We supply drives to builders of large model cars and small robots, who steer wheels and move joints with them.
They now ask us for a high-torque brushless servo of the standard size, delivered with its arm.

1. Volume is 5,000 a year. Works cost is to stay under 60 euros, with no more than 10,000 euros of tooling up front.
2. It drops into a panel opening of 41 x 20.5 mm. Four rubber mounting bushes, 4.6 mm across the neck, sit on a 48 x 10 mm pattern and slip in from the ends. The output axis lies 9.75 mm from the pattern's middle, towards the lead.
3. At most 60 mm long over everything fixed, 30 mm deep below its mounting face, 52 mm high with the arm, and 100 g.
4. Stall torque of 45 kg cm (4.4 N m) at 8.4 V, in jams of up to half a second, without damage. Working torque of 2.5 N m for a minute at a time, and 1 N m without end.
5. 600 degrees a second running free at 8.4 V, over 180 degrees of travel. Free play at the arm under 1 degree.
6. The arm takes M3 ball links at 20 and 24 mm and a rod's pull of 98 N at 24 mm. At neutral it points 103 degrees from the lead end, anticlockwise from above.
7. Customers' own arms must fit: 25-tooth spline, 5.9 mm across, with an M3 centre thread.
8. Supply of 5.0 to 8.4 V and a pulse of 500 to 2,500 microseconds, through a three-way plug at 2.54 mm on a lead of at least 250 mm.
9. Mud, rain and puddles: IP67.
10. With the power off, the arm may be forced past its travel without harm.
11. We are a small precision-drive maker with milling, turning, gear cutting, sheet metal, printing and assembly. Casting, moulding, stamping, heat treatment, grinding, plating and electronics come from local suppliers.

**Design reasoning**

**How much reduction fits in 40 by 20**

The torque and the speed together nearly fix the drive. With side walls of 1 mm, the gear chamber is 18 mm wide. The motor that fits below it is a bought four-pole brushless one, 16 mm across and 18.5 long. Wound for 38,000 rpm, it gives 20.7 mN m stalled at 9.9 A. Running free it takes up to 1.5 A, which over 0.72 ohm of winding, bridge and lead costs 13% of the voltage and leaves 33,000 rpm. I expect a greased four-stage train to pass 75%. For 4.4 N m the ratio must be at least 4.4 / (0.0207 x 0.75) = 283. For 600 degrees a second, which is 100 rpm, it can be at most 330. I settle on 303, which gives 4.7 N m and 109 rpm.

A winding for 31,000 rpm would be too slow: the 1 A it takes running free, over 1.03 ohm, costs 12% of the voltage and leaves about 540 degrees a second. The faster one has fewer turns of thicker wire in the same room, which brings the winding from 0.92 to 0.61 ohm. It draws a good fifth more current for the same torque, but heats the winding no more.

A 17 mm motor would ease this, but its bore would meet the bottom of the seal groove round the lower spigot, which is 17.04 wide. At 16 mm, 0.5 mm of wall remains there.

Three stages would need 6.7 : 1 each. With a last pinion of 10 teeth at module 0.5, its wheel would be over 33 mm across. So I use four spur stages: 9:45, 11:49, 9:36 and 10:34. Laid out in one line, their axes alone would span 37.1 mm, in a chamber 37.5 long. I fold the train instead: gears 1 and 3 share one pin in the middle, and gear 2 stands beside it over the motor.

The motor's shaft comes up almost under gear 2. A boss on the deck bridges the motor pinion and carries gear 2's lower bush, and wheel 2 is shaped like a hat to cover the boss.

**Teeth, pins and bearings under 4.4 N m**

Working forward from the stalled motor, the tangential tooth loads are about 14, 54, 206 and 553 N, so the faces grow from 1.0 to 1.5, 2.3 and 4.2 mm. Pinions of 9 to 11 teeth would be undercut, so they get positive profile shift and their wheels as much negative, which keeps the centres standard.

All gears but the motor pinion are case-hardening steel 16MnCr5. At the working torque the last mesh carries 313 N along the line of action over 4.2 mm, on flanks with a combined radius of 0.66 mm. That is roughly 2,000 MPa of contact pressure. Hardened flanks stand it for a limited life, and soft steel or brass would not. In a stall the last two meshes see up to 2,800 MPa, and hardened flanks dent from about 2,400: both need wider faces or larger pinions.

A hob needs room to run out, and a pinion right against its wheel gives none. In the three compound gears I therefore hob the pinion from end to end and press its shortened teeth into a broached hole in the wheel. The teeth carry the torque, not friction. Sintered or metal-injection-moulded gears would need a tool each, and the tooling limit speaks against several of them. Bar, hob and broach serve 5,000 a year.

The centre pin is 2 mm. In a stall, gear 3 puts about 440 N on it, 3.15 mm above its seat on a span of 10.1 mm. That makes 950 N mm and 1,200 MPa, so it is a bought pin hardened to 60 HRC. It is pressed into a bronze seat in the deck and held by a bronze bush in the cover.

The output gear and its shaft are one piece between two 6 x 13 x 3.5 ball bearings. The lower one sits inside the wheel, round a post on the deck, which saves its height. With the link's pull taken at the arm's top face, that bearing sees 241 + 124 = 365 N at the working torque and 640 N at 4.4 N m. Its static rating is 440 N. The inner hole makes the loads 390 and 690 N. A 15 mm bearing would leave under 0.2 mm to the tooth roots, so a larger ball bearing is no cure for the overload in stalls.

The shaft is weakest at the foot of the spline, 5.2 mm across the roots with the M3 thread inside. There 4.4 N m makes 180 MPa of shear, and 340 together with the link's bending, against a yield of about 590; fatigue at the notch has to be worked out.

**A case that carries bearings and sheds heat**

At 2.5 N m the winding takes 5.3 A and loses 5.3² x 0.61 = 17 W. I estimate that the sealed case sheds 5 W without end, which allows 2.8 A and 1.3 N m cold, or 2.5 A and 1.2 N m at 100 C. A plastic case would hold the heat in and creep under the bearings, so the case is aluminium 6061-T6. Three die-casting dies would use up the tooling budget, and their bores would still need machining. I mill all three pieces from block.

The middle case holds most of the drive: deck, post and boss on top, motor cradle and sensor bay below. A spigot 17.97 wide sets the cover over the deck. Its flanks and the cover's mouth are held to 0.01, because bushes on both sides must line up. It is 2.8 high, so the cover is guided before the pins enter the bores of their bushes. The cover also carries the ears, 54.4 overall, with open seats for the mounting bushes.

Each seam has a 0.6 mm O-ring squeezed 20%. Another sits round the shaft, and four lie under the heads of the M2 x 28 case screws. A nitrile grommet grips the lead. It is the only piece that needs a mould of its own, and that mould is small.

**Knowing the angle, and feeding the motor**

A magnetic sensor would not wear, but the board lies about 21 mm below the output gear, so it would need a second board. A 12 mm potentiometer under the deck is cheaper. Its split blade rises through the bearing post and is pinched in a slot 0.04 narrower, so it adds no play. It turns all round, and I put no end stops in the train, so an arm forced past its travel meets nothing that could break.

The board lies under the output end, trapped between a ledge in the base and the lower spigot. A soft thermal pad takes the heat of the half bridges to the floor. The phase, Hall and sensor wires have enough slack to be soldered with the board outside the case. The half bridges carry 12 A on a cold case, and 8.4 V can drive no more than 11.7 A through the motor. The controller is to limit the current to 9.9 A and cut back to 5.3 A after 0.6 s without movement. Should that fail, a PTC in the winding (130 C) or a switch beside the bridges (85 C) shuts the drive off.

**The arm**

It is milled from 6061-T6, with the 25-tooth socket broached so that it stands at 103 degrees. A slit and an M2.5 pinch screw close it on the spline without play. At 183 N on the outer hole, the blade beside its window sees about 34 MPa, or 70 with each web's own bending; 6061-T6 endures about 95.

**Putting it together**

Seat, lower bush and pin are pressed into the deck, and the case seals go on. The motor and the potentiometer come from below. Gear 1, gear 2, the output gear, a shim and gear 3 drop in from above, and the cover follows with its bearing, seal and bushes. Then come grommet, lead, board, pad, base and screws, and last the arm. For service, four screws open the board's end and, once the arm is off, the gears' end too.

**Check against the brief**

1. Cost: not costed. Milled case, hobbed gears and a single small mould keep the tooling down; the works cost and the tooling have to be quoted.
2. Pattern, necks and output axis: met, with 48 x 10, 4.6 and 9.75 mm. The case itself fits the opening with 1 mm to spare, too little for the lead's rubber boot, 5.5 mm proud, even folded. The servo must go in tilted, to be tested, with the boot cut down if it catches.
3. Size: met, with 54.4 mm long, 26.6 deep and 46.9 high. Mass: I estimate 81 to 95 g, to be weighed.
4. Stall torque: 4.7 N m by calculation, to be tested, also with the case hot, when the half bridges carry less than their 12 A. "Without damage" is missed on paper, since the last two meshes would dent and both output bearings pass their 440 N: the lower one sees up to 690 N and the upper one 610. The meshes need wider faces or larger pinions. Both bearings must become needle bearings rated well above that, the lower one with a hardened inner ring, since needles would dent the aluminium post; their fit in this height and their side guidance have to be worked out. 2.5 N m for a minute and 1 N m without end: to be tested.
5. Speed: about 650 degrees a second by calculation, with the loss of running free taken off, to be tested. Travel: met by the sensor's 333 degrees and the stop-free train. Play: about 0.5 degrees estimated, to be measured.
6. Arm, holes and angle: met. The pull makes 2.35 N m, which is inside the working torque, so the arm can move against it for a minute at a time. Held still, with the gears' friction helping, it needs about 2.8 A. A hot winding turns that into 6 W, more than the case sheds: the buyer has to say how long it must hold, to be tested, and long holds need better cooling.
7. Spline and thread: met, with 25 teeth, 5.9 mm and M3.
8. Plug and 300 mm lead: met. Running from 5.0 to 8.4 V and response to the pulse: to be tested, as the controller's program is still to be written.
9. IP67: to be tested.
10. Forcing past the travel: met for a slow push. A sharp jerk works against the rotor's inertia through 303 : 1, and is to be tested.

Three more weak spots stay open. The last two meshes have a finite life at the working torque, and the potentiometer wears: the buyer has to name the life both must reach. The plug's 3 A contacts see up to 9.9 A for up to 0.6 s, and 5.3 A in loaded moves: their maker has to allow it, or the plug must change.

A fourth I do not accept: there is no brake, so a load can turn the arm back when the supply is off, and come down on a hand. Unless the buyer's joints can hold such loads, which has to be asked, it needs a brake. The sheet to be packed with each servo is to warn of this in these words: "This servo has no brake. When the supply is off, or when the servo shuts itself off because it is hot, a load can turn the arm back and come down on a hand. Hold such a load with a spring, a counterweight or a stop in your own joint, and keep hands out from under it."

To the buyer: the model that follows still has the ball bearings and the narrow gears, and they hold up its release.

design.py (build123d, millimetres) builds the pieces and their assembly, and ends with product, the parts list, where each made piece names the folder of its shop programs. Its other words: bodies: what moves as one, the first standing still; joins: how the copies of a body hold; joints: a tree, each at 0 in the pose drawn; couples: gears, screws, belts and cables; cables: drawn only; order: each copy with the way it comes from, and how far; show: about six seconds of the product at work; yearly: how many are made in a year; spec: the ratings, loads, sizes and flows of such a product; drives: what moves each axis; tools: tool points with their payload; tolerances: datums, sizes and fits that matter, by piece. Part 1 of 2:

FILE: design.py
"""Standard-size brushless servo, 45 kg cm, with a 25-tooth clamping arm."""

import math
from collections import namedtuple

from build123d import *


ON_FLOOR = (Align.CENTER, Align.CENTER, Align.MIN)
HANGING = (Align.CENTER, Align.CENTER, Align.MAX)
UP, DOWN = [0, 0, 1], [0, 0, -1]
LEAD_IN = 0.3  # chamfer at mouths and seats
EDGE_BREAK = 0.1
END_PLAY = 0.05
PRESS = 0.01  # interference of gears, bushes, pin and bearing rings
PINION_PRESS = 0.02  # interference of the motor pinion, which drives by friction alone
RUNNING_FIT = 0.02  # play of a gear on its pin or in its bushes, with room for pressing and hardening
PUSH_FIT = 0.005  # play of a ground round that goes in by hand
DRILL_POINT = 140

# Bought screws, ISO 4762
Screw = namedtuple("Screw", "d pitch length head_d key clearance")
CASE_SCREW = Screw(2, 0.4, 28, 3.8, 1.5, 2.2)
PINCH_SCREW = Screw(2.5, 0.45, 8, 4.5, 2, 2.7)
DECK_SCREW = Screw(1.6, 0.35, 4, 3, 1.5, 1.8)
KNURL_TEETH, KNURL_DEPTH = 32, 0.08

# Case: the standard servo size
CASE_L, CASE_W, CASE_R = 40, 20, 2.5
BASE_H, MIDDLE_H, COVER_H = 5.6, 18.5, 13.4
CORNERS = [(sx * (CASE_L / 2 - CASE_R), sy * (CASE_W / 2 - CASE_R)) for sx in (-1, 1) for sy in (-1, 1)]
MOUTH_SPAN, MOUTH_W = 19.5, 18  # the round-ended mouth of cover and base
UPPER_SPIGOT_W, UPPER_SPIGOT_H = MOUTH_W - 0.03, 2.8  # takes the cover before the pins reach their bushes
REGISTER_BAND = 0.01  # plus or minus, on each flank of that spigot and of the cover's mouth
LOWER_SPIGOT_W, LOWER_SPIGOT_H = MOUTH_W - 0.1, 1.5
SEAM_BREAK = 0.1  # on the edges of the middle case
SEAL_CORD = 0.6
GLAND_ROOT_W, GLAND_W, GLAND_GAP = 17.04, 0.8, 0.2  # seal groove round each spigot, 20 % squeeze

# Gear train, 303 : 1
BACKLASH = 0.01  # off each tooth, and more off the wheels; with the fits, the arm has 0.5 degrees of play
Gear = namedtuple("Gear", "module teeth shift backlash", defaults=[BACKLASH])
PRESSURE_ANGLE, ROOT_ROUND = 20, 0.25
MOTOR_PINION, WHEEL_1 = Gear(0.3, 9, 0.5), Gear(0.3, 45, -0.5, 0.06)
PINION_1, WHEEL_2 = Gear(0.3, 11, 0.5), Gear(0.3, 49, -0.5, 0.03)
PINION_2, WHEEL_3 = Gear(0.4, 9, 0.5), Gear(0.4, 36, -0.5, 0.03)
PINION_3, OUTPUT_WHEEL = Gear(0.5, 10, 0.4), Gear(0.5, 34, -0.4, 0.03)  # with room for hardening and for the nickel on the wheel
TOPPING = 0.06  # off each outside diameter
MOTOR_PINION_H, WHEEL_1_H, WHEEL_2_H, WHEEL_3_H, OUTPUT_WHEEL_H = 1.5, 1, 1.5, 2.3, 4.2
PINION_1_H, PINION_2_H, PINION_3_H = 1.9, 2.75, 4.55
HAT_D, HAT_H, HAT_BORE, HAT_DEPTH = 9.6, 5.9, 7.6, 2.9  # wheel 2 covers its boss
FINE_LEAD_IN = 0.2  # where a wall is too thin for the full chamfer
WHEEL_3_PHASE, PINION_3_PHASE = 180 / WHEEL_3.teeth, 180 / PINION_3.teeth  # half a tooth, to mesh

# Each pinion's teeth run on, shortened, into a broached and countersunk hole in its wheel
Stub = namedtuple("Stub", "d h pilot")
STUB_1, STUB_2, STUB_3 = Stub(3.7, WHEEL_1_H, 3.1), Stub(4.2, HAT_H - HAT_DEPTH, 3.4), Stub(5.3, WHEEL_3_H, 4.5)
STUB_SINK_ANGLE = 120

# Axes along the case
OUTPUT_X = 9.75
CENTRE_X = OUTPUT_X - PINION_3.module * (PINION_3.teeth + OUTPUT_WHEEL.teeth) / 2
GEAR_2_X = CENTRE_X - PINION_2.module * (PINION_2.teeth + WHEEL_3.teeth) / 2
MOTOR_X = CENTRE_X - MOTOR_PINION.module * (MOTOR_PINION.teeth + WHEEL_1.teeth) / 2
PIN_AXES = [(CENTRE_X, 0), (GEAR_2_X, 0)]

# Bearings, pins, bushes and shims
Bearing = namedtuple("Bearing", "bore outside width shoulder relief")
MAIN_BEARING = Bearing(6, 13, 3.5, 7.4, 11.6)  # 618/6, static rating 440 N; the worse one takes 365 N at the working torque, 640 N in a stall
JOURNAL_D, POST_D = MAIN_BEARING.bore - PUSH_FIT, MAIN_BEARING.bore - 2 * PUSH_FIT
BEARING_SEAT_D = MAIN_BEARING.outside - PRESS
RING_CORNER, RELIEF_H = 0.15, 0.1  # the relief keeps a seat's floor off the inner ring
PIN_D, CENTRE_PIN_L = 2, 15  # pressed into its seat in the deck, and held without play in the cover
PINION_BORE, BUSH_BORE, PIN_SEAT_BORE = PIN_D + RUNNING_FIT, PIN_D + PUSH_FIT, PIN_D - PRESS
TRUNNION_D, TRUNNION_L = PIN_D - RUNNING_FIT, 2.2  # pinion 2 is cut on its own shaft
BUSH_SEAT_D, BUSH_L, FLANGE_D, FLANGE_H = 3, 2.15, 3.8, 0.3
BUSH_BAND = 0.01  # a bush's outside may be so much over size, and never under
SPOT_FACE_D, SPOT_FACE_DEPTH, BUSH_SEAT_DEPTH = 4, 0.1, 2.5  # in the cover
SHIM_D, SHIM_BORE, SHIM_T = 3, 2.05, 0.2  # between gears 1 and 3; sets their end play, 0.15

# Motor
MOTOR_D, MOTOR_L, MOTOR_SHAFT_D, MOTOR_SHAFT_L = 16, 18.5, 1.5, 3.7
MOTOR_NOSE_D, MOTOR_NOSE_H, MOTOR_THREAD_DEPTH = 5.2, 0.8, 3
MOTOR_PINION_BORE = MOTOR_SHAFT_D - PINION_PRESS
MOTOR_SCREW_Y = 5.5
ROTOR_D, ROTOR_L, AIR_GAP = 7, 12, 0.2
TERMINAL_R, TERMINAL_W, TERMINAL_H, TERMINAL_TOP = 9.8, 5, 1.5, 3  # the block at its side, from its axis and its rear
PHASE_ROW, PHASE_PITCH, HALL_ROW, HALL_PITCH = 9.3, 1.5, 8.4, 0.7  # where the wires leave that block

# Potentiometer
POT_D, POT_FLATS, POT_H, POT_PLATE_T, POT_SCREW_Y = 12, 9.4, 5, 0.6, 6.4
POT_NOSE_D, POT_NOSE_H, POT_SHAFT_D = 5.35, 1.3, 3
POT_SHAFT_L, BLADE_T, BLADE_H, BLADE_SLIT = 9.4, 1.5, 6, 0.4
POT_LUG_X, POT_LUG_Y, POT_LUG_PITCH, POT_LUG_H = -1, 3.2, 1, 1

# Middle case
GROOVES, GROOVE_PITCH, GROOVE_W = 6, 2.6, 1
GROOVE_DEPTH = 0.3
DECK_H, DECK_UNDER = 1.05, 2.6  # the deck's faces, above and below the upper seam
TRAY_W = 15.3  # the deck lies sunk in the upper spigot
CRADLE_D = MOTOR_D + 0.04
CRADLE_WALL, CRADLE_GAP = 1, 5.4
BAY_W, BAY_R = 16.1, 2.7  # room for sensor and wires
WELL_D, WELL_DEPTH = 14, 0.4  # room for wheel 1
BOSS_D, BOSS_H = 7, 3.8  # bridges the motor pinion; heights from the upper seam
POST_H, POST_SHOULDER_H, POST_BORE = 4.7, 1.35, 3.2  # the post for the lower bearing
NOSE_HOLE_D, PINION_ROOM_H, POT_SEAT_H = 5.4, 4, 1.5
HEAD_BORE_D, HEAD_BORE_DEPTH = 3.4, 1.65  # for the motor screws
LEAD_H = 1.9  # the lead's middle, above the lower seam
PORT_W, PORT_H = 5.8, 2.9

# Gear cover
COVER_CHAMFER = 1.5
COLLAR_D, COLLAR_H, COLLAR_CHAMFER = 14.5, 1.9, 1
EAR_L, EAR_R, EAR_Z, EAR_T = 54.4, 3, 2.2, 2.7
EAR_BLEND, EAR_BREAK = 0.2, 0.15
MOUNT_X, MOUNT_Y, MOUNT_D, THROAT_W = 24, 5, 4.6, 3.2  # standard servo mount, 48 x 10
CEILING_H = 10.2  # 0.3 over wheel 3
CHANNEL_R, CHANNEL_W, CHANNEL_DEPTH = 5.6, 4.2, 1.9  # lightens the roof round the bushes
SHAFT_SEAL_CORD, SHAFT_GLAND_D, LIP_T, LIP_BORE = 0.6, 7, 0.35, 6.1  # a groove between two lips, 16 % squeeze
CASE_THREAD_DEPTH, CASE_DRILL_DEPTH = 6.4, 7.6

# Base
CORNER_RELIEF_H = 1.7
CORNER_RELIEF_R = 3.5  # behind the screw's head
BASE_CHAMFER = 0.4
FLOOR_T, SUMP_W, BOARD_PLAY = 0.8, 15.8, 0.15  # the sump clears the bulk capacitors, 1.8 high at most
SCREW_SEAL_CORD, SCREW_GLAND_D, SCREW_GLAND_H = 0.5, 3.2, 0.4

# Output gear; the spline is the 25-tooth servo standard, 5.9 across
SPLINE_TEETH, SPLINE_D, SPLINE_ROOT_D, SPLINE_H, SPLINE_CHAMFER = 25, 5.9, 5.2, 5, 0.4
SPLINE_LAND = 2.4  # degrees of flat on each tip and root
OUTPUT_HUB_D, OUTPUT_HUB_H, OUTPUT_SHOULDER_D, SHOULDER_FILLET = 15, 1.7, 6.8, 0.4
HORN_THREAD, HORN_PITCH, HORN_THREAD_DEPTH, HORN_DRILL_DEPTH = 3, 0.5, 6, 7.5
SLOT_L, SLOT_W, SLOT_DEPTH = 4.6, BLADE_T - 0.04, 2  # pinches the potentiometer's split blade, so that it has no play
SHOULDER_TOP = CEILING_H - END_PLAY - POST_SHOULDER_H
JOURNAL_TOP = COVER_H + COLLAR_H - POST_SHOULDER_H  # the shaft keeps its full size through bearing and seal
OUTPUT_H = JOURNAL_TOP + SPLINE_H

# Arm
ARM_ANGLE = 103
ARM_H, BLADE_THICK, HUB_R, STEP_R, TIP_R, ARM_CHAMFER = 7, 4.5, 6.25, 6.3, 3.75, 0.4
LINK_HOLES, LINK_THREAD, LINK_PITCH, LINK_SINK_D = (20, 24), 3, 0.5, 3.5
WINDOW_FROM, WINDOW_TO, WINDOW_W = 7.7, 14.8, 3.2
TAIL_L, TAIL_R, NOTCH_X, NOTCH_Y = 9.5, 3, -2.9, 3.7
PINCH_X, SLIT_W = -5.7, 0.7
RECESS_D, RECESS_DEPTH, HORN_HOLE_D = 7, 1, 3.2
SOCKET_PILOT, SOCKET_DEPTH, SOCKET_PLAY = 5.3, 4.8, 0.03
SOCKET_PHASE = -ARM_ANGLE % (360 / SPLINE_TEETH)
TRAVEL = 180

# Lead, grommet and socket
CORE_D, CORE_PITCH, RIBBON_WEB = 1.3, 1.35, 0.5  # 22 AWG
BOOT_L, BOOT_ROOT, BOOT_TIP, BOOT_R = 5.5, (8, 4), (6.2, 2.7), 0.5
BEAD_T, BEAD_H, BEAD_TAPER = 2.2, 0.5, 0.9  # a flange all round behind the wall, tapered to go in; the lead locks it there
NECK_SQUEEZE = 0.35  # 18 % of the rubber between port and lead
LEAD_OUT, LEAD_DROOP = 2.5, 0.7
BEND_R, COIL_R, COIL_Y, COIL_TURNS, COIL_PITCH = 6, 16, 29, 2.5, 1.5  # the rest of the 300 mm lead
PLUG_L, PLUG_W, PLUG_H, PLUG_PITCH, PLUG_KEY = 14, 7.8, 2.6, 2.54, 0.6  # JR servo socket

# Board and its solder points, from the output axis
BOARD_T, BOARD_W, BOARD_BACK, BOARD_R = 1.2, 17.7, 10.65, 1
LEAD_PADS = [(1.8, y) for y in (-2.4, 0, 2.4)]  # ground, supply, signal
PHASE_PADS = [(-8.5, y) for y in (-4.8, 0, 4.8)]
HALL_PAD_R, HALL_PAD_ANGLES = 7, [-88 + 9.5 * k for k in range(6)]  # ground, the PTC, supply, three Hall sensors
POT_PADS = [(1.8, 4.6 + k * POT_LUG_PITCH) for k in range(3)]
PHASE_WIRE_D, SENSOR_WIRE_D = 0.9, 0.5
LOOP_R, LOOP_L, PHASE_LOOP_H, HALL_LOOP_H, FOLD_R, FOLD_L = 2.8, 6, 7.8, 9.6, 1.6, 2.5  # slack in the wires, so that the board is soldered outside the case
MOSFET_H = 0.8  # PowerPAK SC-70
PAD_X, PAD_L, PAD_W, PAD_T, PAD_R = -3.4, 7, 14, 2.3, 1  # soft gap filler, 3 W/m K; it closes round the MOSFETs onto their copper, and lifts the board against the spigot

# Heights over the floor
BASE_Z = CASE_SCREW.d - CORNER_RELIEF_H
MIDDLE_Z = BASE_Z + BASE_H
COVER_Z = MIDDLE_Z + MIDDLE_H
DECK_Z = COVER_Z - DECK_UNDER
BOARD_Z = MIDDLE_Z - LOWER_SPIGOT_H - BOARD_T
LEAD_Z = MIDDLE_Z + LEAD_H
TERMINAL_Z = DECK_Z - MOTOR_L + TERMINAL_TOP
WELL_Z, BOSS_Z = COVER_Z - WELL_DEPTH, COVER_Z + BOSS_H
GEAR_1_Z = WELL_Z + FLANGE_H + END_PLAY
GEAR_2_Z = BOSS_Z + FLANGE_H + END_PLAY - HAT_DEPTH
GEAR_3_Z = GEAR_1_Z + STUB_1.h + PINION_1_H + SHIM_T
TRAIN_TOP_Z = GEAR_3_Z + PINION_3_H + STUB_3.h
UPPER_BUSHES = [(x, y, COVER_Z + CEILING_H + SPOT_FACE_DEPTH) for x, y in PIN_AXES]
OUTPUT_Z = COVER_Z + POST_SHOULDER_H
ARM_Z = OUTPUT_Z + OUTPUT_H - SOCKET_DEPTH
COIL_X = CASE_L / 2 + BOOT_L + LEAD_OUT + BEND_R - COIL_R
PLUG_X = COIL_X - COIL_R / 2
PLUG_Y = COIL_Y - COIL_R / 2


def polar(radius, degrees):
    return radius * math.cos(math.radians(degrees)), radius * math.sin(math.radians(degrees))


def tip_d(gear):
    return gear.module * (gear.teeth + 2 + 2 * gear.shift) - TOPPING


def root_d(gear):
    return gear.module * (gear.teeth - 2.5 + 2 * gear.shift)


def flank(gear, tip, root):
    """One involute flank from root to tip, as radius and degrees from the tooth's middle."""
    pressure, pitch_d = math.radians(PRESSURE_ANGLE), gear.module * gear.teeth
    base_r = pitch_d / 2 * math.cos(pressure)
    thickness = gear.module * (math.pi / 2 + 2 * gear.shift * math.tan(pressure)) - gear.backlash
    at_base = thickness / pitch_d + math.tan(pressure) - pressure
    start = max(base_r, root / 2)
    radii = [start + (tip / 2 - start) * share for share in (0, 0.15, 0.4, 0.7, 1)]
    rolls = [math.acos(base_r / r) for r in radii]
    return [(r, math.degrees(at_base - math.tan(a) + a)) for r, a in zip(radii, rolls)]


def toothed(gear, tip=None, root=None, phase=0):
    """A gear's outline, with a tooth at the angle phase. The roots are rounded, unless a root circle is given."""
    tip, pitch = tip or tip_d(gear), 360 / gear.teeth
    root, foot_d = (root, root) if root else (root_d(gear), root_d(gear) + 2 * ROOT_ROUND * gear.module)
    side = flank(gear, tip, foot_d)
    foot = side[0][1]
    rising, falling = ([polar(r, way * a) for r, a in side] for way in (-1, 1))
    with BuildLine() as tooth:
        Spline(rising)
        ThreePointArc(rising[-1], (tip / 2, 0), falling[-1])
        Spline(falling)
        ThreePointArc(polar(foot_d / 2, foot), polar(root / 2, pitch / 2), polar(foot_d / 2, pitch - foot))
        if side[0][0] > foot_d / 2:
            Line(polar(foot_d / 2, -foot), rising[0])
            Line(falling[0], polar(foot_d / 2, foot))
    with BuildSketch() as outline:
        make_face([edge.rotate(Axis.Z, phase + k * pitch) for k in range(gear.teeth) for edge in tooth.edges()])
    return outline.sketch


def serration(play=0, phase=0):
    """The corners of the spline's outline."""
    pitch = 360 / SPLINE_TEETH
    tooth = [(SPLINE_ROOT_D, SPLINE_LAND - pitch), (SPLINE_D, -SPLINE_LAND), (SPLINE_D, SPLINE_LAND), (SPLINE_ROOT_D, pitch - SPLINE_LAND)]
    return [polar((d + play) / 2, phase + k * pitch + a / 2) for k in range(SPLINE_TEETH) for d, a in tooth]


def tight_on(pinion):
    """The pinion's teeth, thinner by the interference."""
    return pinion._replace(shift=pinion.shift - PRESS / (2 * pinion.module * math.tan(math.radians(PRESSURE_ANGLE))))


def stub_hole(pinion, stub, phase=0):
    """The broached hole in a wheel, tight on tips and flanks of its pinion's shortened teeth."""
    return toothed(tight_on(pinion), stub.d - PRESS, stub.pilot, phase=phase)


def stub_sink(stub):
    """The lead-in of that hole, going down from z = 0."""
    mouth = stub.d / 2 + EDGE_BREAK
    return Cone(0, mouth, mouth / math.tan(math.radians(STUB_SINK_ANGLE / 2)), align=HANGING, mode=Mode.PRIVATE)


def drilled(d, depth):
    """A blind hole with the drill's point, going down from z = 0."""
    point = d / 2 / math.tan(math.radians(DRILL_POINT / 2))
    with BuildPart() as hole:
        with BuildSketch(Plane.XZ):
            Polygon((0, 0), (0, -depth - point), (d / 2, -depth), (d / 2, 0), align=None)
        revolve(axis=Axis.Z)
    return hole.part


def rims(part, z, radius):
    """The circular edges of that radius at that height."""
    return [e for e in part.edges().filter_by(GeomType.CIRCLE) if abs(e.arc_center.Z - z) < 1e-4 and abs(e.radius - radius) < 1e-4]


def level(part, z):
    """The largest flat face at that height."""
    return part.faces().filter_by(Plane.XY).filter_by_position(Axis.Z, z - 1e-4, z + 1e-4).sort_by(SortBy.AREA)[-1]


def case_outline(inset=0):
    with BuildSketch() as outline:
        RectangleRounded(CASE_L - 2 * inset, CASE_W - 2 * inset, CASE_R - inset)
    return outline.sketch


def oval(width):
    """The round-ended outline that mouths, spigots and seals share."""
    with BuildSketch() as outline:
        SlotCenterToCenter(MOUTH_SPAN, width)
    return outline.sketch


def ear_outline():
    with BuildSketch() as ears:
        RectangleRounded(EAR_L, CASE_W, EAR_R)
        with GridLocations(2 * MOUNT_X, 2 * MOUNT_Y, 2, 2):
            Circle(MOUNT_D / 2, mode=Mode.SUBTRACT)
        with GridLocations(EAR_L, 2 * MOUNT_Y, 2, 2):
            Rectangle(EAR_L - 2 * MOUNT_X, THROAT_W, mode=Mode.SUBTRACT)
    return ears.sketch


def ears():
    """Both ears, with their upper edges broken and a blend up to the end walls."""
    with BuildPart() as part:
        extrude(Pos(Z=EAR_Z) * ear_outline(), EAR_T + EAR_BLEND)
        with BuildPart(mode=Mode.SUBTRACT) as over:
            extrude(Pos(Z=EAR_Z + EAR_T) * (case_outline(-EAR_L / 4) - case_outline()), EAR_T)
            fillet(level(over, EAR_Z + EAR_T).inner_wires()[0].edges(), EAR_BLEND)
        with BuildPart(mode=Mode.SUBTRACT) as edge:
            extrude(Pos(Z=EAR_Z) * ear_outline(), EAR_T)
            with BuildPart(mode=Mode.SUBTRACT) as broken:
                extrude(Pos(Z=EAR_Z) * ear_outline(), EAR_T)
                chamfer(broken.edges().group_by(Axis.Z)[-1], EAR_BREAK)
    return part.part


def tray_outline():
    with BuildSketch() as tray:
        with Locations(((GEAR_2_X + OUTPUT_X) / 2, 0)):
            SlotCenterToCenter(OUTPUT_X - GEAR_2_X, TRAY_W)
    return tray.sketch


def roof_channel():
    with BuildSketch() as channel:
        with BuildLine(mode=Mode.PRIVATE) as middle:
            bend = CenterArc((GEAR_2_X, 0), CHANNEL_R, 90, 180)
            for end in (bend @ 0, bend @ 1):
                Line(end, (CENTRE_X + CHANNEL_W / 2, end.Y))
        SlotArc(middle.wire(), CHANNEL_W)
    return channel.sketch


def bay_outline():
    with BuildSketch() as bay:
        SlotCenterToCenter(MOUTH_SPAN, BAY_W)
        with Locations((MOTOR_X, 0)):
            Circle(CRADLE_D / 2 + CRADLE_WALL, mode=Mode.SUBTRACT)
        fillet(bay.vertices().group_by(Axis.X)[0], BAY_R)
        with Locations((MOTOR_X, 0)):
            Rectangle(OUTPUT_X - MOTOR_X, CRADLE_GAP, align=(Align.MIN, Align.CENTER))
    return bay.sketch


def corner_reliefs():
    with BuildSketch() as reliefs:
        with GridLocations(CASE_L, CASE_W, 2, 2):
            RectangleRounded(4 * CASE_R, 4 * CASE_R, CORNER_RELIEF_R)
    return reliefs.sketch


def ribbon_section():
    with BuildSketch() as ribbon:
        with GridLocations(CORE_PITCH, 0, 3, 1):
            Circle(CORE_D / 2)
        Rectangle(2 * CORE_PITCH, RIBBON_WEB)
    return ribbon.sketch


def arm_outline():
    """The arm from above, before its notch: a tapered blade, the hub and the square tail."""
    reach = LINK_HOLES[-1]
    flank_angle = math.degrees(math.acos((HUB_R - TIP_R) / reach))
    (hub_x, hub_y), (tip_x, tip_y) = polar(HUB_R, flank_angle), polar(TIP_R, flank_angle)
    notch = (NOTCH_X, math.sqrt(HUB_R**2 - NOTCH_X**2))
    with BuildSketch() as outline:
        with BuildLine():
            RadiusArc((0, -HUB_R), (hub_x, -hub_y), -HUB_R)
            Line((hub_x, -hub_y), (reach + tip_x, -tip_y))
            ThreePointArc((reach + tip_x, -tip_y), (reach + TIP_R, 0), (reach + tip_x, tip_y))
            Line((reach + tip_x, tip_y), (hub_x, hub_y))
            RadiusArc((hub_x, hub_y), notch, -HUB_R)
            Polyline(notch, (-TAIL_L, notch[1]), (-TAIL_L, -HUB_R), (0, -HUB_R))
        make_face()
    return outline.sketch


def make_gear_cover():
    top = COVER_H + COLLAR_H
    seat_floor, spot_face = CEILING_H + MAIN_BEARING.width, CEILING_H + SPOT_FACE_DEPTH
    with BuildPart() as cover:
        extrude(case_outline(), COVER_H)
        chamfer(cover.edges().group_by(Axis.Z)[-1], COVER_CHAMFER)
        add(ears())
        with Locations((OUTPUT_X, 0, COVER_H)):
            Cylinder(COLLAR_D / 2, COLLAR_H, align=ON_FLOOR)
        chamfer(cover.edges().group_by(Axis.Z)[-1], COLLAR_CHAMFER)
        # Gear chamber
        extrude(oval(MOUTH_W), CEILING_H, mode=Mode.SUBTRACT)
        chamfer(level(cover, 0).inner_wires()[0].edges(), LEAD_IN)
        extrude(roof_channel(), CEILING_H + CHANNEL_DEPTH, mode=Mode.SUBTRACT)
        # Seats of the bearing, the shaft seal and the two bushes
        with Locations((OUTPUT_X, 0)):
            Cylinder(BEARING_SEAT_D / 2, seat_floor, align=ON_FLOOR, mode=Mode.SUBTRACT)
            Cylinder(MAIN_BEARING.relief / 2, seat_floor + RELIEF_H, align=ON_FLOOR, mode=Mode.SUBTRACT)
            Hole(LIP_BORE / 2)
        with Locations((OUTPUT_X, 0, top - LIP_T)):
            Cylinder(SHAFT_GLAND_D / 2, GLAND_W, align=HANGING, mode=Mode.SUBTRACT)
        with Locations(*PIN_AXES):
            Cylinder(SPOT_FACE_D / 2, spot_face, align=ON_FLOOR, mode=Mode.SUBTRACT)
            Cylinder(BUSH_SEAT_D / 2, spot_face + BUSH_SEAT_DEPTH, align=ON_FLOOR, mode=Mode.SUBTRACT)
        chamfer(rims(cover, spot_face, BUSH_SEAT_D / 2), EDGE_BREAK)
        chamfer(rims(cover, CEILING_H, BEARING_SEAT_D / 2), LEAD_IN)
        # M2 holes for the case screws
        with Locations(*CORNERS):
            Cylinder(CASE_SCREW.d / 2, CASE_THREAD_DEPTH, align=ON_FLOOR, mode=Mode.SUBTRACT)
            add(drilled(CASE_SCREW.d - CASE_SCREW.pitch, CASE_DRILL_DEPTH), rotation=(180, 0, 0), mode=Mode.SUBTRACT)
    return cover.part


def make_middle_case():
    deck_top, deck_under, well_floor = MIDDLE_H + DECK_H, MIDDLE_H - DECK_UNDER, MIDDLE_H - WELL_DEPTH
    with BuildPart() as middle:
        extrude(case_outline(), MIDDLE_H)
        chamfer(middle.edges().filter_by(Plane.XY), SEAM_BREAK)
        # Cooling grooves
        groove = case_outline(-1) - case_outline(GROOVE_DEPTH)
        for k in range(GROOVES):
            extrude(Pos(Z=MIDDLE_H / 2 + (k - (GROOVES - 1) / 2) * GROOVE_PITCH) * groove, GROOVE_W / 2, both=True, mode=Mode.SUBTRACT)
        # A spigot with a seal groove at each seam
        extrude(oval(LOWER_SPIGOT_W), -LOWER_SPIGOT_H)
        extrude(Pos(Z=MIDDLE_H) * oval(UPPER_SPIGOT_W), UPPER_SPIGOT_H)
        chamfer(middle.edges().group_by(Axis.Z)[-1], LEAD_IN)
        gland = oval(MOUTH_W) - oval(GLAND_ROOT_W)
        for z in (-GLAND_GAP - GLAND_W, MIDDLE_H + GLAND_GAP):
            extrude(Pos(Z=z) * gland, GLAND_W, mode=Mode.SUBTRACT)
        # Gear deck: boss for gear 2, post for the lower bearing, well for wheel 1
        extrude(Pos(Z=deck_top) * tray_outline(), UPPER_SPIGOT_H, mode=Mode.SUBTRACT)
        with Locations((GEAR_2_X, 0, MIDDLE_H)):
            Cylinder(BOSS_D / 2, BOSS_H, align=ON_FLOOR)
        with Locations((OUTPUT_X, 0, MIDDLE_H)):
            Cylinder(MAIN_BEARING.shoulder / 2, POST_SHOULDER_H, align=ON_FLOOR)
            Cylinder(POST_D / 2, POST_H, align=ON_FLOOR)
        chamfer(rims(middle, MIDDLE_H + POST_H, POST_D / 2), LEAD_IN)
        with Locations((CENTRE_X, 0, well_floor)):
            Cylinder(WELL_D / 2, POST_H, align=ON_FLOOR, mode=Mode.SUBTRACT)
        # Motor cradle and sensor bay
        with Locations((MOTOR_X, 0, deck_under)):
            Cylinder(CRADLE_D / 2, deck_under + LOWER_SPIGOT_H, align=HANGING, mode=Mode.SUBTRACT)
            Cylinder(NOSE_HOLE_D / 2, PINION_ROOM_H, align=ON_FLOOR, mode=Mode.SUBTRACT)
        chamfer(rims(middle, -LOWER_SPIGOT_H, CRADLE_D / 2), LEAD_IN)
        extrude(Pos(Z=-LOWER_SPIGOT_H) * bay_outline(), deck_under + LOWER_SPIGOT_H, mode=Mode.SUBTRACT)
        with Locations((OUTPUT_X, 0, deck_under)):
            Cylinder(NOSE_HOLE_D / 2, POT_SEAT_H, align=ON_FLOOR, mode=Mode.SUBTRACT)
            Hole(POST_BORE / 2)
        # Bush seats and screw holes
        for x, mouth in ((CENTRE_X, well_floor), (GEAR_2_X, MIDDLE_H + BOSS_H)):
            with Locations((x, 0, mouth)):
                CounterSinkHole(BUSH_SEAT_D / 2, BUSH_SEAT_D / 2 + EDGE_BREAK, mouth - deck_under, 90)
        with Locations((MOTOR_X, -MOTOR_SCREW_Y, deck_top), (MOTOR_X, MOTOR_SCREW_Y, deck_top)):
            CounterBoreHole(DECK_SCREW.clearance / 2, HEAD_BORE_D / 2, HEAD_BORE_DEPTH, deck_top - deck_under)
        with Locations((OUTPUT_X, -POT_SCREW_Y, deck_under), (OUTPUT_X, POT_SCREW_Y, deck_under)):
            Cylinder(DECK_SCREW.d / 2, deck_top - deck_under, align=ON_FLOOR, mode=Mode.SUBTRACT)
        with Locations(*CORNERS):
            Hole(CASE_SCREW.clearance / 2)
        # Port for the grommet
        with BuildSketch(Plane.YZ.offset(OUTPUT_X)):
            with Locations((0, LEAD_H)):
                SlotOverall(PORT_W, PORT_H)
        extrude(amount=CASE_L / 2, mode=Mode.SUBTRACT)
    return middle.part


def make_base():
    with BuildPart() as base:
        extrude(case_outline(), BASE_H)
        chamfer(base.edges().group_by(Axis.Z)[0], BASE_CHAMFER)
        extrude(corner_reliefs(), CORNER_RELIEF_H, mode=Mode.SUBTRACT)
        # Mouth, whose floor is the board's ledge, and the sump under it
        extrude(Pos(Z=BASE_H) * oval(MOUTH_W), -(LOWER_SPIGOT_H + BOARD_T + BOARD_PLAY), mode=Mode.SUBTRACT)
        chamfer(level(base, BASE_H).inner_wires()[0].edges(), LEAD_IN)
        extrude(Pos(Z=FLOOR_T) * oval(SUMP_W), BASE_H, mode=Mode.SUBTRACT)
        with Locations(*CORNERS):
            Hole(CASE_SCREW.clearance / 2)
            Cylinder(SCREW_GLAND_D / 2, CORNER_RELIEF_H + SCREW_GLAND_H, align=ON_FLOOR, mode=Mode.SUBTRACT)
    return base.part


def make_arm():
    with BuildPart() as arm:
        extrude(arm_outline(), ARM_H)
        chamfer([e for e in arm.edges().group_by(Axis.Z)[-1] if e.bounding_box().max.X > NOTCH_X / 2], ARM_CHAMFER)
        # The blade is thinner than the hub
        with BuildSketch():
            Rectangle(LINK_HOLES[-1] + 2 * TIP_R, 4 * HUB_R, align=(Align.MIN, Align.CENTER))
            Circle(STEP_R, mode=Mode.SUBTRACT)
        extrude(amount=ARM_H - BLADE_THICK, mode=Mode.SUBTRACT)
        # Tail: notched for the screw's head, rounded above and below
        with Locations((NOTCH_X, NOTCH_Y)):
            Box(TAIL_L, HUB_R, ARM_H, align=(Align.MAX, Align.MIN, Align.MIN), mode=Mode.SUBTRACT)
        with BuildSketch(Plane.XZ.offset(-2 * HUB_R)) as side:
            with Locations((-TAIL_L, 0)):
                Rectangle(2 * LINK_HOLES[-1], ARM_H, align=Align.MIN)
            fillet(side.vertices().group_by(Axis.X)[0], TAIL_R)
        extrude(amount=4 * HUB_R, mode=Mode.INTERSECT)
        # Window, recess and the M3 holes for a ball link
        with BuildSketch():
            with Locations(((WINDOW_FROM + WINDOW_TO) / 2, 0)):
                SlotCenterToCenter(WINDOW_TO - WINDOW_FROM, WINDOW_W)
        extrude(amount=ARM_H, mode=Mode.SUBTRACT)
        with Locations((0, 0, ARM_H)):
            CounterBoreHole(HORN_HOLE_D / 2, RECESS_D / 2, RECESS_DEPTH)
        chamfer([e for wire in level(arm, ARM_H).inner_wires() for e in wire.edges()], ARM_CHAMFER)
        with Locations(*[(x, 0, ARM_H) for x in LINK_HOLES]):
            CounterSinkHole(LINK_THREAD / 2, LINK_SINK_D / 2, counter_sink_angle=90)
        # Socket for the 25-tooth spline
        with BuildSketch():
            Polygon(*serration(SOCKET_PLAY, SOCKET_PHASE), align=None)
            Circle(SOCKET_PILOT / 2)
        extrude(amount=SOCKET_DEPTH, mode=Mode.SUBTRACT)
        Cone(SPLINE_D / 2 + EDGE_BREAK, SOCKET_PILOT / 2 - EDGE_BREAK, (SPLINE_D - SOCKET_PILOT) / 2 + 2 * EDGE_BREAK, align=ON_FLOOR, mode=Mode.SUBTRACT)
        # Slit and pinch screw: clear on the head's side, tapped beyond
        Box(TAIL_L, SLIT_W, ARM_H, align=(Align.MAX, Align.CENTER, Align.MIN), mode=Mode.SUBTRACT)
        with Locations(Location((PINCH_X, 0, ARM_H / 2), (-90, 0, 0))):
            Cylinder(PINCH_SCREW.clearance / 2, HUB_R, align=ON_FLOOR, mode=Mode.SUBTRACT)
            Cylinder(PINCH_SCREW.d / 2, HUB_R, align=HANGING, mode=Mode.SUBTRACT)
    return arm.part


def make_output_gear():
    wheel_top, bore_top = OUTPUT_HUB_H + OUTPUT_WHEEL_H, MAIN_BEARING.width + RELIEF_H
    with BuildPart() as gear:
        with BuildSketch(Plane.XY.offset(OUTPUT_H)):
            Polygon(*serration(), align=None)
        extrude(amount=-SPLINE_H)
        with BuildSketch(Plane.XZ) as blank:
            with Locations((0, OUTPUT_H)):
                Rectangle(SPLINE_D / 2 + EDGE_BREAK, SPLINE_H, align=(Align.MIN, Align.MAX))
            chamfer(blank.vertices().group_by(Axis.Y)[-1].sort_by(Axis.X)[-1], SPLINE_CHAMFER + EDGE_BREAK)
        revolve(axis=Axis.Z, mode=Mode.INTERSECT)
        # Hub, wheel, shoulder and journal
        Cylinder(OUTPUT_HUB_D / 2, OUTPUT_HUB_H, align=ON_FLOOR)
        extrude(Pos(Z=OUTPUT_HUB_H) * toothed(OUTPUT_WHEEL), OUTPUT_WHEEL_H)
        Cylinder(OUTPUT_SHOULDER_D / 2, SHOULDER_TOP, align=ON_FLOOR)
        Cylinder(JOURNAL_D / 2, JOURNAL_TOP, align=ON_FLOOR)
        fillet(rims(gear, wheel_top, OUTPUT_SHOULDER_D / 2), SHOULDER_FILLET)
        # Seat of the lower bearing and the sensor's slot
        Cylinder(BEARING_SEAT_D / 2, MAIN_BEARING.width, align=ON_FLOOR, mode=Mode.SUBTRACT)
        Cylinder(MAIN_BEARING.relief / 2, bore_top, align=ON_FLOOR, mode=Mode.SUBTRACT)
        chamfer(rims(gear, 0, BEARING_SEAT_D / 2), LEAD_IN)
        with BuildSketch(Plane.XY.offset(bore_top)):
            SlotOverall(SLOT_L, SLOT_W)
        extrude(amount=SLOT_DEPTH, mode=Mode.SUBTRACT)
        chamfer(level(gear, bore_top).inner_wires()[0].edges(), LEAD_IN)
        # M3 hole for a horn screw
        with Locations((0, 0, OUTPUT_H)):
            CounterSinkHole(HORN_THREAD / 2, HORN_THREAD / 2 + EDGE_BREAK, HORN_THREAD_DEPTH, 90)
            add(drilled(HORN_THREAD - HORN_PITCH, HORN_DRILL_DEPTH), mode=Mode.SUBTRACT)
    return gear.part


def pinion(gear, height, stub):
    """A solid pinion on its chamfered stub, which stands on z = 0."""
    with BuildPart() as part:
        Cylinder(stub.d / 2, stub.h, align=ON_FLOOR)
        chamfer(part.edges().group_by(Axis.Z)[0], LEAD_IN)
        with Locations((0, 0, stub.h)):
            Cylinder(tip_d(gear), height, align=ON_FLOOR)
        extrude(toothed(gear), stub.h + height, mode=Mode.INTERSECT)
    return part.part


def make_pinion_1():
    with BuildPart() as part:
        add(pinion(PINION_1, PINION_1_H, STUB_1))
        Hole(PINION_BORE / 2)
        chamfer(rims(part, 0, PINION_BORE / 2), FINE_LEAD_IN)
    return part.part


def make_pinion_2():
    length = STUB_2.h + PINION_2_H
    with BuildPart() as part:
        with Locations((0, 0, length / 2)):
            Cylinder(TRUNNION_D / 2, length + 2 * TRUNNION_L)
        chamfer(part.edges().filter_by(GeomType.CIRCLE), LEAD_IN)
        add(pinion(PINION_2, PINION_2_H, STUB_2))
    return part.part


def make_pinion_3():
    with BuildPart() as part:
        add(pinion(PINION_3, PINION_3_H, STUB_3))
        Hole(PINION_BORE / 2)
        chamfer(rims(part, 0, PINION_BORE / 2) + rims(part, STUB_3.h + PINION_3_H, PINION_BORE / 2), FINE_LEAD_IN)
    return part.part


def make_motor_pinion():
    """Pressed on while an anvil bears on the shaft's tail."""
    with BuildPart() as part:
        extrude(toothed(MOTOR_PINION), MOTOR_PINION_H)
        Hole(MOTOR_PINION_BORE / 2)
        chamfer(rims(part, 0, MOTOR_PINION_BORE / 2), FINE_LEAD_IN)
    return part.part


def make_wheel_1():
    with BuildPart() as wheel:
        extrude(toothed(WHEEL_1), WHEEL_1_H)
        extrude(stub_hole(PINION_1, STUB_1), WHEEL_1_H, mode=Mode.SUBTRACT)
        add(Pos(Z=WHEEL_1_H) * stub_sink(STUB_1), mode=Mode.SUBTRACT)
    return wheel.part


def make_wheel_2():
    with BuildPart() as wheel:
        extrude(toothed(WHEEL_2), WHEEL_2_H)
        Cylinder(HAT_D / 2, HAT_H, align=ON_FLOOR)
        chamfer(rims(wheel, HAT_H, HAT_D / 2), LEAD_IN)
        Cylinder(HAT_BORE / 2, HAT_DEPTH, align=ON_FLOOR, mode=Mode.SUBTRACT)
        extrude(stub_hole(PINION_2, STUB_2), HAT_H, mode=Mode.SUBTRACT)
        add(Pos(Z=HAT_H) * stub_sink(STUB_2), mode=Mode.SUBTRACT)
    return wheel.part


def make_wheel_3():
    with BuildPart() as wheel:
        extrude(toothed(WHEEL_3), WHEEL_3_H)
        extrude(stub_hole(PINION_3, STUB_3, PINION_3_PHASE - WHEEL_3_PHASE), WHEEL_3_H, mode=Mode.SUBTRACT)
        add(stub_sink(STUB_3), rotation=(180, 0, 0), mode=Mode.SUBTRACT)
    return wheel.part


def flanged_bush(bore):
    """Its flange stands on z = 0."""
    with BuildPart() as bush:
        Cylinder(FLANGE_D / 2, FLANGE_H, align=ON_FLOOR)
        Cylinder((BUSH_SEAT_D + PRESS) / 2, BUSH_L, align=HANGING)
        chamfer(bush.edges().group_by(Axis.Z)[0], FINE_LEAD_IN)
        Hole(bore / 2)
        chamfer(rims(bush, FLANGE_H, bore / 2), LEAD_IN)
    return bush.part


def make_pin_bush():
    return flanged_bush(BUSH_BORE)


def make_pin_seat():
    return flanged_bush(PIN_SEAT_BORE)


def make_grommet():
    """Along +x from the outer face of the end wall."""
    wall = CASE_L / 2 - MOUTH_SPAN / 2
    nose = BAY_W / 2 - wall - BEAD_T
    with BuildPart() as grommet:
        # Flange and neck
        with BuildSketch(Plane.YZ.offset(nose)):
            SlotOverall(PORT_W, PORT_H)
        with BuildSketch(Plane.YZ.offset(nose + BEAD_TAPER), Plane.YZ):
            SlotOverall(PORT_W + 2 * BEAD_H, PORT_H + 2 * BEAD_H)
        loft(ruled=True)
        with Locations((-wall, 0)):
            Cylinder(BAY_W / 2, 2 * PORT_H, mode=Mode.INTERSECT)
        with BuildSketch(Plane.YZ):
            SlotOverall(PORT_W + NECK_SQUEEZE, PORT_H + NECK_SQUEEZE)
        extrude(amount=nose + BEAD_TAPER)
        # Boot
        with BuildSketch(Plane.YZ):
            RectangleRounded(*BOOT_ROOT, BOOT_R)
        with BuildSketch(Plane.YZ.offset(BOOT_L)):
            RectangleRounded(*BOOT_TIP, BOOT_R)
        loft(ruled=True)
        extrude(Plane.YZ * ribbon_section(), wall, both=True, mode=Mode.SUBTRACT)
    return grommet.part


def make_control_board():
    with BuildPart() as board:
        with BuildSketch() as outline:
            Circle(BOARD_W / 2)
            Rectangle(BOARD_BACK, BOARD_W, align=(Align.MAX, Align.CENTER))
            fillet(outline.vertices().group_by(Axis.X)[0], BOARD_R)
        extrude(amount=BOARD_T)
    return board.part


def make_thermal_pad():
    with BuildPart() as pad:
        with BuildSketch():
            RectangleRounded(PAD_L, PAD_W, PAD_R)
        extrude(amount=PAD_T)
    return pad.part


def make_motor_stator():
    """Can, windings and Hall sensors, hanging from the mounting face."""
    with BuildPart() as stator:
        Cylinder(MOTOR_D / 2, MOTOR_L, align=HANGING)
        chamfer(stator.edges().filter_by(GeomType.CIRCLE), LEAD_IN)
        Cylinder(MOTOR_NOSE_D / 2, MOTOR_NOSE_H, align=ON_FLOOR)
        with Locations((0, 0, -MOTOR_L / 2)):
            Cylinder(ROTOR_D / 2 + AIR_GAP, ROTOR_L + 2 * AIR_GAP, mode=Mode.SUBTRACT)
        Hole(MOTOR_SHAFT_D / 2 + END_PLAY / 2)
        with Locations((0, -MOTOR_SCREW_Y), (0, MOTOR_SCREW_Y)):
            Cylinder(DECK_SCREW.d / 2, MOTOR_THREAD_DEPTH, align=HANGING, mode=Mode.SUBTRACT)
        with Locations((TERMINAL_R, 0, TERMINAL_TOP - MOTOR_L)):
            Box(TERMINAL_R - ROTOR_D, TERMINAL_W, TERMINAL_H, align=(Align.MAX, Align.CENTER, Align.MAX))
    return stator.part


def make_motor_rotor():
    with BuildPart() as rotor:
        with Locations((0, 0, MOTOR_SHAFT_L)):
            Cylinder(MOTOR_SHAFT_D / 2, MOTOR_SHAFT_L + MOTOR_L - LEAD_IN, align=HANGING)
        chamfer(rotor.edges().group_by(Axis.Z)[-1], EDGE_BREAK)
        with Locations((0, 0, -MOTOR_L / 2)):
            Cylinder(ROTOR_D / 2, ROTOR_L)
    return rotor.part


def make_potentiometer_body():
    """Hanging from the mounting face."""
    with BuildPart() as body:
        with BuildSketch():
            Circle(POT_D / 2)
            Rectangle(POT_D, POT_FLATS, mode=Mode.INTERSECT)
        extrude(amount=-POT_H)
        with BuildSketch():
            SlotCenterToCenter(2 * POT_SCREW_Y, DECK_SCREW.head_d, rotation=90)
            with GridLocations(0, 2 * POT_SCREW_Y, 1, 2):
                Circle(DECK_SCREW.clearance / 2, mode=Mode.SUBTRACT)
        extrude(amount=-POT_PLATE_T)
        Cylinder(POT_NOSE_D / 2, POT_NOSE_H, align=ON_FLOOR)
        with Locations((0, 0, POT_NOSE_H)):
            Cylinder(POT_SHAFT_D / 2 + END_PLAY / 2, POT_H, align=HANGING, mode=Mode.SUBTRACT)
        with Locations(*[(POT_LUG_X, POT_LUG_Y + k * POT_LUG_PITCH, -POT_H) for k in (-1, 0, 1)]):
            Box(SENSOR_WIRE_D, SENSOR_WIRE_D, POT_LUG_H, align=HANGING)
    return body.part


def make_potentiometer_shaft():
    shoulder = POT_SHAFT_L - BLADE_H
    with BuildPart() as shaft:
        with BuildSketch(Plane.XY.offset(shoulder)):
            Circle(POT_SHAFT_D / 2)
        extrude(amount=-(shoulder + POT_H - POT_NOSE_H - END_PLAY))
        with BuildSketch(Plane.XY.offset(shoulder)):
            Circle(POT_SHAFT_D / 2)
            Rectangle(POT_SHAFT_D, BLADE_T, mode=Mode.INTERSECT)
        extrude(amount=BLADE_H)
        chamfer(shaft.edges().group_by(Axis.Z)[-1].filter_by(Axis.X), LEAD_IN)
        with Locations((0, 0, shoulder)):
            Box(POT_SHAFT_D, BLADE_SLIT, BLADE_H, align=ON_FLOOR, mode=Mode.SUBTRACT)
    return shaft.part


def ring(bore, outside, width):
    with BuildPart() as part:
        Cylinder(outside / 2, width, align=ON_FLOOR)
        Hole(bore / 2)
    return part.part


def make_main_bearing_inner():
    with BuildPart() as part:
        add(ring(MAIN_BEARING.bore, MAIN_BEARING.shoulder, MAIN_BEARING.width))
        chamfer(part.edges().filter_by(GeomType.CIRCLE).group_by(SortBy.RADIUS)[0], RING_CORNER)
    return part.part


def make_main_bearing_outer():
    """With the balls and their cage, which lie below its faces."""
    with BuildPart() as part:
        Cylinder(MAIN_BEARING.outside / 2, MAIN_BEARING.width, align=ON_FLOOR)
        chamfer(part.edges().filter_by(GeomType.CIRCLE), RING_CORNER)
        Hole(MAIN_BEARING.shoulder / 2 + EDGE_BREAK)
        with Locations((0, 0, 0), (0, 0, MAIN_BEARING.width)):
            Cylinder(MAIN_BEARING.relief / 2, 2 * LEAD_IN, mode=Mode.SUBTRACT)
    return part.part


def make_shim():
    return ring(SHIM_BORE, SHIM_D, SHIM_T)


def make_centre_pin():
    with BuildPart() as pin:
        Cylinder(PIN_D / 2, CENTRE_PIN_L, align=ON_FLOOR)
        chamfer(pin.edges().filter_by(GeomType.CIRCLE), FINE_LEAD_IN)
    return pin.part


def make_o_ring(bore, cord):
    with BuildPart() as seal:
        Torus((bore + cord) / 2, cord / 2)
    return seal.part


def make_case_seal():
    """An O-ring as it lies round a spigot."""
    width = (GLAND_ROOT_W + MOUTH_W) / 2
    with BuildPart() as seal:
        with BuildSketch(Plane.YZ):
            with Locations((width / 2, 0)):
                Circle(SEAL_CORD / 2)
        sweep(path=oval(width).wire())
    return seal.part

def make_screw(size):
    with BuildPart() as screw:
        Cylinder(size.head_d / 2, size.d, align=ON_FLOOR)
        chamfer(screw.edges().group_by(Axis.Z)[-1], size.d / 10)
        with BuildSketch():
            with PolarLocations(size.head_d / 2, KNURL_TEETH):
                RegularPolygon(KNURL_DEPTH, 4)
        extrude(amount=0.8 * size.d, mode=Mode.SUBTRACT)
        with BuildSketch(Plane.XY.offset(size.d)):
            RegularPolygon(size.key / 2, 6, major_radius=False)
        extrude(amount=-0.55 * size.d, mode=Mode.SUBTRACT)
        Cylinder(size.d / 2, size.length, align=HANGING)
        chamfer(screw.edges().group_by(Axis.Z)[0], 0.6 * size.pitch)
    return screw.part


def make_lead_socket():
    """Along +x from the face where the cores enter; two bevelled edges key it."""
    with BuildPart() as plug:
        Box(PLUG_L, PLUG_W, PLUG_H, align=(Align.MIN, Align.CENTER, Align.MIN))
        chamfer(plug.edges().filter_by(Axis.X).group_by(Axis.Z)[-1], PLUG_KEY)
        with Locations(*[(PLUG_L, k * PLUG_PITCH, PLUG_H / 2) for k in (-1, 0, 1)]):
            Box(PLUG_L, PHASE_WIRE_D, PHASE_WIRE_D, mode=Mode.SUBTRACT)
    return plug.part


def lead_core(k, finish):
    """Core k (-1, 0, 1) from its hole in the board, out through the grommet and round the coil to the socket."""
    side, out_x = k * CORE_PITCH, CASE_L / 2 + BOOT_L
    coil_top = PLUG_H / 2 + COIL_TURNS * COIL_PITCH
    pad_x, pad_y = LEAD_PADS[k + 1]
    way = [([OUTPUT_X + pad_x, pad_y, BOARD_Z + BOARD_T / 2], [0, 0, 1]),
           ([OUTPUT_X + BAY_W / 2 - BEAD_T, side, LEAD_Z], [1, 0, 0]),
           ([out_x, side, LEAD_Z], [1, 0, 0]),
           ([out_x + LEAD_OUT, side, LEAD_Z - LEAD_DROOP / 2], [1, 0, -0.25]),
           ([COIL_X + COIL_R - side, BEND_R, coil_top + LEAD_DROOP], [0, 1, -0.1])]
    for angle in range(0, round(360 * COIL_TURNS) + 1, 45):
        x, y = polar(COIL_R - side, angle)
        way.append(([COIL_X + x, COIL_Y + y, coil_top - COIL_PITCH * angle / 360], [*polar(1, angle + 90), 0]))
    way.append(([PLUG_X, PLUG_Y + k * PLUG_PITCH, PLUG_H / 2], [1, 0, 0]))
    return {"d": CORE_D, "finish": finish, "through": [["case", *point] for point in way]}


def wire(d, finish, way):
    return {"d": d, "finish": finish, "through": [["case", [*place], heading] for *place, heading in way]}


def arch(start, end, crown, radius):
    """Up over one place, across at the height crown, and down over the other."""
    span = math.dist(start, end)
    dx, dy = ((b - a) / span for a, b in zip(start, end))
    across = [(start[0] + dx * run, start[1] + dy * run, crown, [dx, dy, 0]) for run in (radius, span - radius)]
    return [(*start, crown - radius, UP), *across, (*end, crown - radius, DOWN)]


def phase_wire(k, finish):
    """Wire k (-1, 0, 1) from the motor's block, over a loop in the bay and back to its hole in the board."""
    (pad_x, pad_y), start = PHASE_PADS[k + 1], (MOTOR_X + PHASE_ROW, k * PHASE_PITCH)
    loop = arch(start, (start[0] + LOOP_L, pad_y), TERMINAL_Z + PHASE_LOOP_H, LOOP_R)
    return wire(PHASE_WIRE_D, finish, [(*start, TERMINAL_Z, UP), *loop, (OUTPUT_X + pad_x, pad_y, BOARD_Z + BOARD_T / 2, DOWN)])


def hall_wire(k, finish):
    """Wire k (0 to 5) from the motor's block, between the phase wires and the potentiometer, to its pad on the board."""
    (pad_x, pad_y), start = polar(HALL_PAD_R, HALL_PAD_ANGLES[k]), (MOTOR_X + HALL_ROW, (k - (len(HALL_PAD_ANGLES) - 1) / 2) * HALL_PITCH)
    end = (OUTPUT_X + pad_x, pad_y)
    return wire(SENSOR_WIRE_D, finish, [(*start, TERMINAL_Z, UP), *arch(start, end, TERMINAL_Z + HALL_LOOP_H, LOOP_R), (*end, BOARD_Z + BOARD_T, DOWN)])


def sensor_wire(k, finish):
    """Wire k (-1, 0, 1) from a lug of the potentiometer, folded twice, down to its pad on the board."""
    (pad_x, y), z = POT_PADS[k + 1], DECK_Z - POT_H - POT_LUG_H
    front, back = OUTPUT_X + pad_x, OUTPUT_X + pad_x - FOLD_L
    forward, backward = [1, 0, 0], [-1, 0, 0]
    folds = [(front, forward), (front + FOLD_R, DOWN), (front, backward), (back - FOLD_R, DOWN), (back, forward)]
    way = [(x, y, z - FOLD_L - drops * FOLD_R, heading) for drops, (x, heading) in enumerate(folds)]
    way.insert(3, (back, *way[2][1:]))
    return wire(SENSOR_WIRE_D, finish, [(OUTPUT_X + POT_LUG_X, POT_LUG_Y + k * POT_LUG_PITCH, z, DOWN), *way, (front, y, BOARD_Z + BOARD_T, DOWN)])


if __name__ == "__main__":
    main_inner, main_outer = make_main_bearing_inner(), make_main_bearing_outer()
    bush, case_seal = make_pin_bush(), make_case_seal()
    case_screw, deck_screw = make_screw(CASE_SCREW), make_screw(DECK_SCREW)
    screw_seal = make_o_ring(CASE_SCREW.d, SCREW_SEAL_CORD)
    on_arm = Location((OUTPUT_X, 0, ARM_Z), (0, 0, ARM_ANGLE))
    upside_down = (180, 0, 0)
    assembly = Compound(children=[
        Location((0, 0, MIDDLE_Z)) * make_middle_case(),  # Middle case-1
        Location((0, 0, COVER_Z)) * make_gear_cover(),  # Gear cover-1
        Location((0, 0, BASE_Z)) * make_base(),  # Base-1
        *[Location((x, y, BASE_Z + CORNER_RELIEF_H), upside_down) * case_screw for x, y in CORNERS],  # Case screw
        *[Location((x, y, BASE_Z + CORNER_RELIEF_H + SCREW_GLAND_H / 2)) * screw_seal for x, y in CORNERS],  # Screw seal
        Location((0, 0, COVER_Z + GLAND_GAP + GLAND_W / 2)) * case_seal,  # Case seal-1
        Location((0, 0, MIDDLE_Z - GLAND_GAP - GLAND_W / 2)) * case_seal,  # Case seal-2
        Location((OUTPUT_X, 0, COVER_Z + COVER_H + COLLAR_H - LIP_T - GLAND_W / 2)) * make_o_ring(MAIN_BEARING.bore, SHAFT_SEAL_CORD),  # Shaft seal-1
        Location((CASE_L / 2, 0, LEAD_Z)) * make_grommet(),  # Grommet-1
        Location((MOTOR_X, 0, DECK_Z)) * make_motor_stator(),  # Motor stator-1
        Location((MOTOR_X, 0, DECK_Z)) * make_motor_rotor(),  # Motor rotor-1
        Location((MOTOR_X, 0, DECK_Z + MOTOR_SHAFT_L - MOTOR_PINION_H)) * make_motor_pinion(),  # Motor pinion-1
        *[Location((MOTOR_X, y, COVER_Z + DECK_H - HEAD_BORE_DEPTH)) * deck_screw for y in (-MOTOR_SCREW_Y, MOTOR_SCREW_Y)],  # Deck screw
        *[Location((OUTPUT_X, y, DECK_Z - POT_PLATE_T), upside_down) * deck_screw for y in (-POT_SCREW_Y, POT_SCREW_Y)],  # Deck screw
        Location((CENTRE_X, 0, WELL_Z)) * make_pin_seat(),  # Pin seat-1
        Location((GEAR_2_X, 0, BOSS_Z)) * bush,  # Pin bush-1
        *[Location(place, upside_down) * bush for place in UPPER_BUSHES],  # Pin bush
        Location((CENTRE_X, 0, GEAR_1_Z)) * make_wheel_1(),  # Wheel 1-1
        Location((CENTRE_X, 0, GEAR_1_Z)) * make_pinion_1(),  # Pinion 1-1
        Location((GEAR_2_X, 0, GEAR_2_Z)) * make_wheel_2(),  # Wheel 2-1
        Location((GEAR_2_X, 0, GEAR_2_Z + HAT_DEPTH)) * make_pinion_2(),  # Pinion 2-1
        Location((CENTRE_X, 0, GEAR_3_Z + PINION_3_H), (0, 0, WHEEL_3_PHASE)) * make_wheel_3(),  # Wheel 3-1
        Location((CENTRE_X, 0, TRAIN_TOP_Z), (180, 0, PINION_3_PHASE)) * make_pinion_3(),  # Pinion 3-1
        Location((CENTRE_X, 0, WELL_Z - BUSH_L)) * make_centre_pin(),  # Centre pin-1
        Location((CENTRE_X, 0, GEAR_3_Z - SHIM_T)) * make_shim(),  # Shim-1
        Location((OUTPUT_X, 0, OUTPUT_Z)) * make_output_gear(),  # Output gear-1
        *[Location((OUTPUT_X, 0, z)) * main_inner for z in (OUTPUT_Z, COVER_Z + CEILING_H)],  # Main bearing inner
        *[Location((OUTPUT_X, 0, z)) * main_outer for z in (OUTPUT_Z, COVER_Z + CEILING_H)],  # Main bearing outer
        Location((OUTPUT_X, 0, DECK_Z)) * make_potentiometer_body(),  # Potentiometer body-1
        Location((OUTPUT_X, 0, DECK_Z)) * make_potentiometer_shaft(),  # Potentiometer shaft-1
        Location((OUTPUT_X, 0, BOARD_Z)) * make_control_board(),  # Control board-1
        Location((OUTPUT_X + PAD_X, 0, BASE_Z + FLOOR_T)) * make_thermal_pad(),  # Thermal pad-1
        on_arm * make_arm(),  # Arm-1
        on_arm * Location((PINCH_X, NOTCH_Y, ARM_H / 2), (-90, 0, 0)) * make_screw(PINCH_SCREW),  # Pinch screw-1
        Location((PLUG_X, PLUG_Y, 0)) * make_lead_socket(),  # Lead socket-1
    ])

MOTOR = "brushless motor 16 x 18.5, four-pole inner rotor with Hall sensors and a 130 C PTC in its winding, 8.4 V, 38000 rpm, 0.61 ohm, 20.7 mN m at 9.9 A stalled"
POTENTIOMETER = "servo potentiometer 12 mm, 5k linear, 333 deg, turns all round without stops, split blade shaft"
BEARING = "ball bearing 618/6, open, 6 x 13 x 3.5"
GEAR_STEEL = "case-hardening steel 16MnCr5"
CASE_ALLOY = "aluminium 6061-T6"
RATIO_3 = -OUTPUT_WHEEL.teeth / PINION_3.teeth
RATIO_2 = -WHEEL_3.teeth / PINION_2.teeth
RATIO_1 = -WHEEL_2.teeth / PINION_1.teeth
RATIO_MOTOR = -WHEEL_1.teeth / MOTOR_PINION.teeth
STALL_TORQUE = 4.4  # N m at least. 8.4 V at the plug could drive 11.7 A through lead, bridge and winding, 0.72 ohm; U1 holds it to 9.9 A: 20.7 mN m x 303 x 75 % greased = 4.7
link_x, link_y = polar(LINK_HOLES[-1], ARM_ANGLE)

product = {
    "name": "Standard-size brushless servo, 45 kg cm, with clamping arm",
    "yearly": 5000,
    "pieces": {
        "Gear cover": {"folder": "gear_cover", "material": CASE_ALLOY, "finish": "#1f1f22 anodised aluminium"},
        "Middle case": {"folder": "middle_case", "material": CASE_ALLOY, "finish": "#bd2434 anodised aluminium"},
        "Base": {"folder": "base", "material": CASE_ALLOY, "finish": "#1f1f22 anodised aluminium"},
        "Arm": {"folder": "arm", "material": CASE_ALLOY, "finish": "#1f1f22 anodised aluminium"},
        "Output gear": {"folder": "output_gear", "material": GEAR_STEEL, "finish": "nickel plated steel"},
        "Wheel 1": {"folder": "wheel_1", "material": GEAR_STEEL, "finish": "steel"},
        "Wheel 2": {"folder": "wheel_2", "material": GEAR_STEEL, "finish": "steel"},
        "Wheel 3": {"folder": "wheel_3", "material": GEAR_STEEL, "finish": "steel"},
        "Pinion 1": {"folder": "pinion_1", "material": GEAR_STEEL, "finish": "steel"},
        "Pinion 2": {"folder": "pinion_2", "material": GEAR_STEEL, "finish": "steel"},
        "Pinion 3": {"folder": "pinion_3", "material": GEAR_STEEL, "finish": "steel"},
        "Motor pinion": {"folder": "motor_pinion", "material": "brass C360", "finish": "brass"},
        "Pin bush": {"folder": "pin_bush", "material": "phosphor bronze", "finish": "bronze"},
        "Pin seat": {"folder": "pin_seat", "material": "phosphor bronze", "finish": "bronze"},
        "Grommet": {"folder": "grommet", "material": "rubber NBR", "finish": "black rubber"},
        "Thermal pad": {"folder": "thermal_pad", "material": "silicone", "finish": "light blue rubber"},
        "Control board": {"folder": "control_board", "material": "FR4", "finish": "green plastic"},
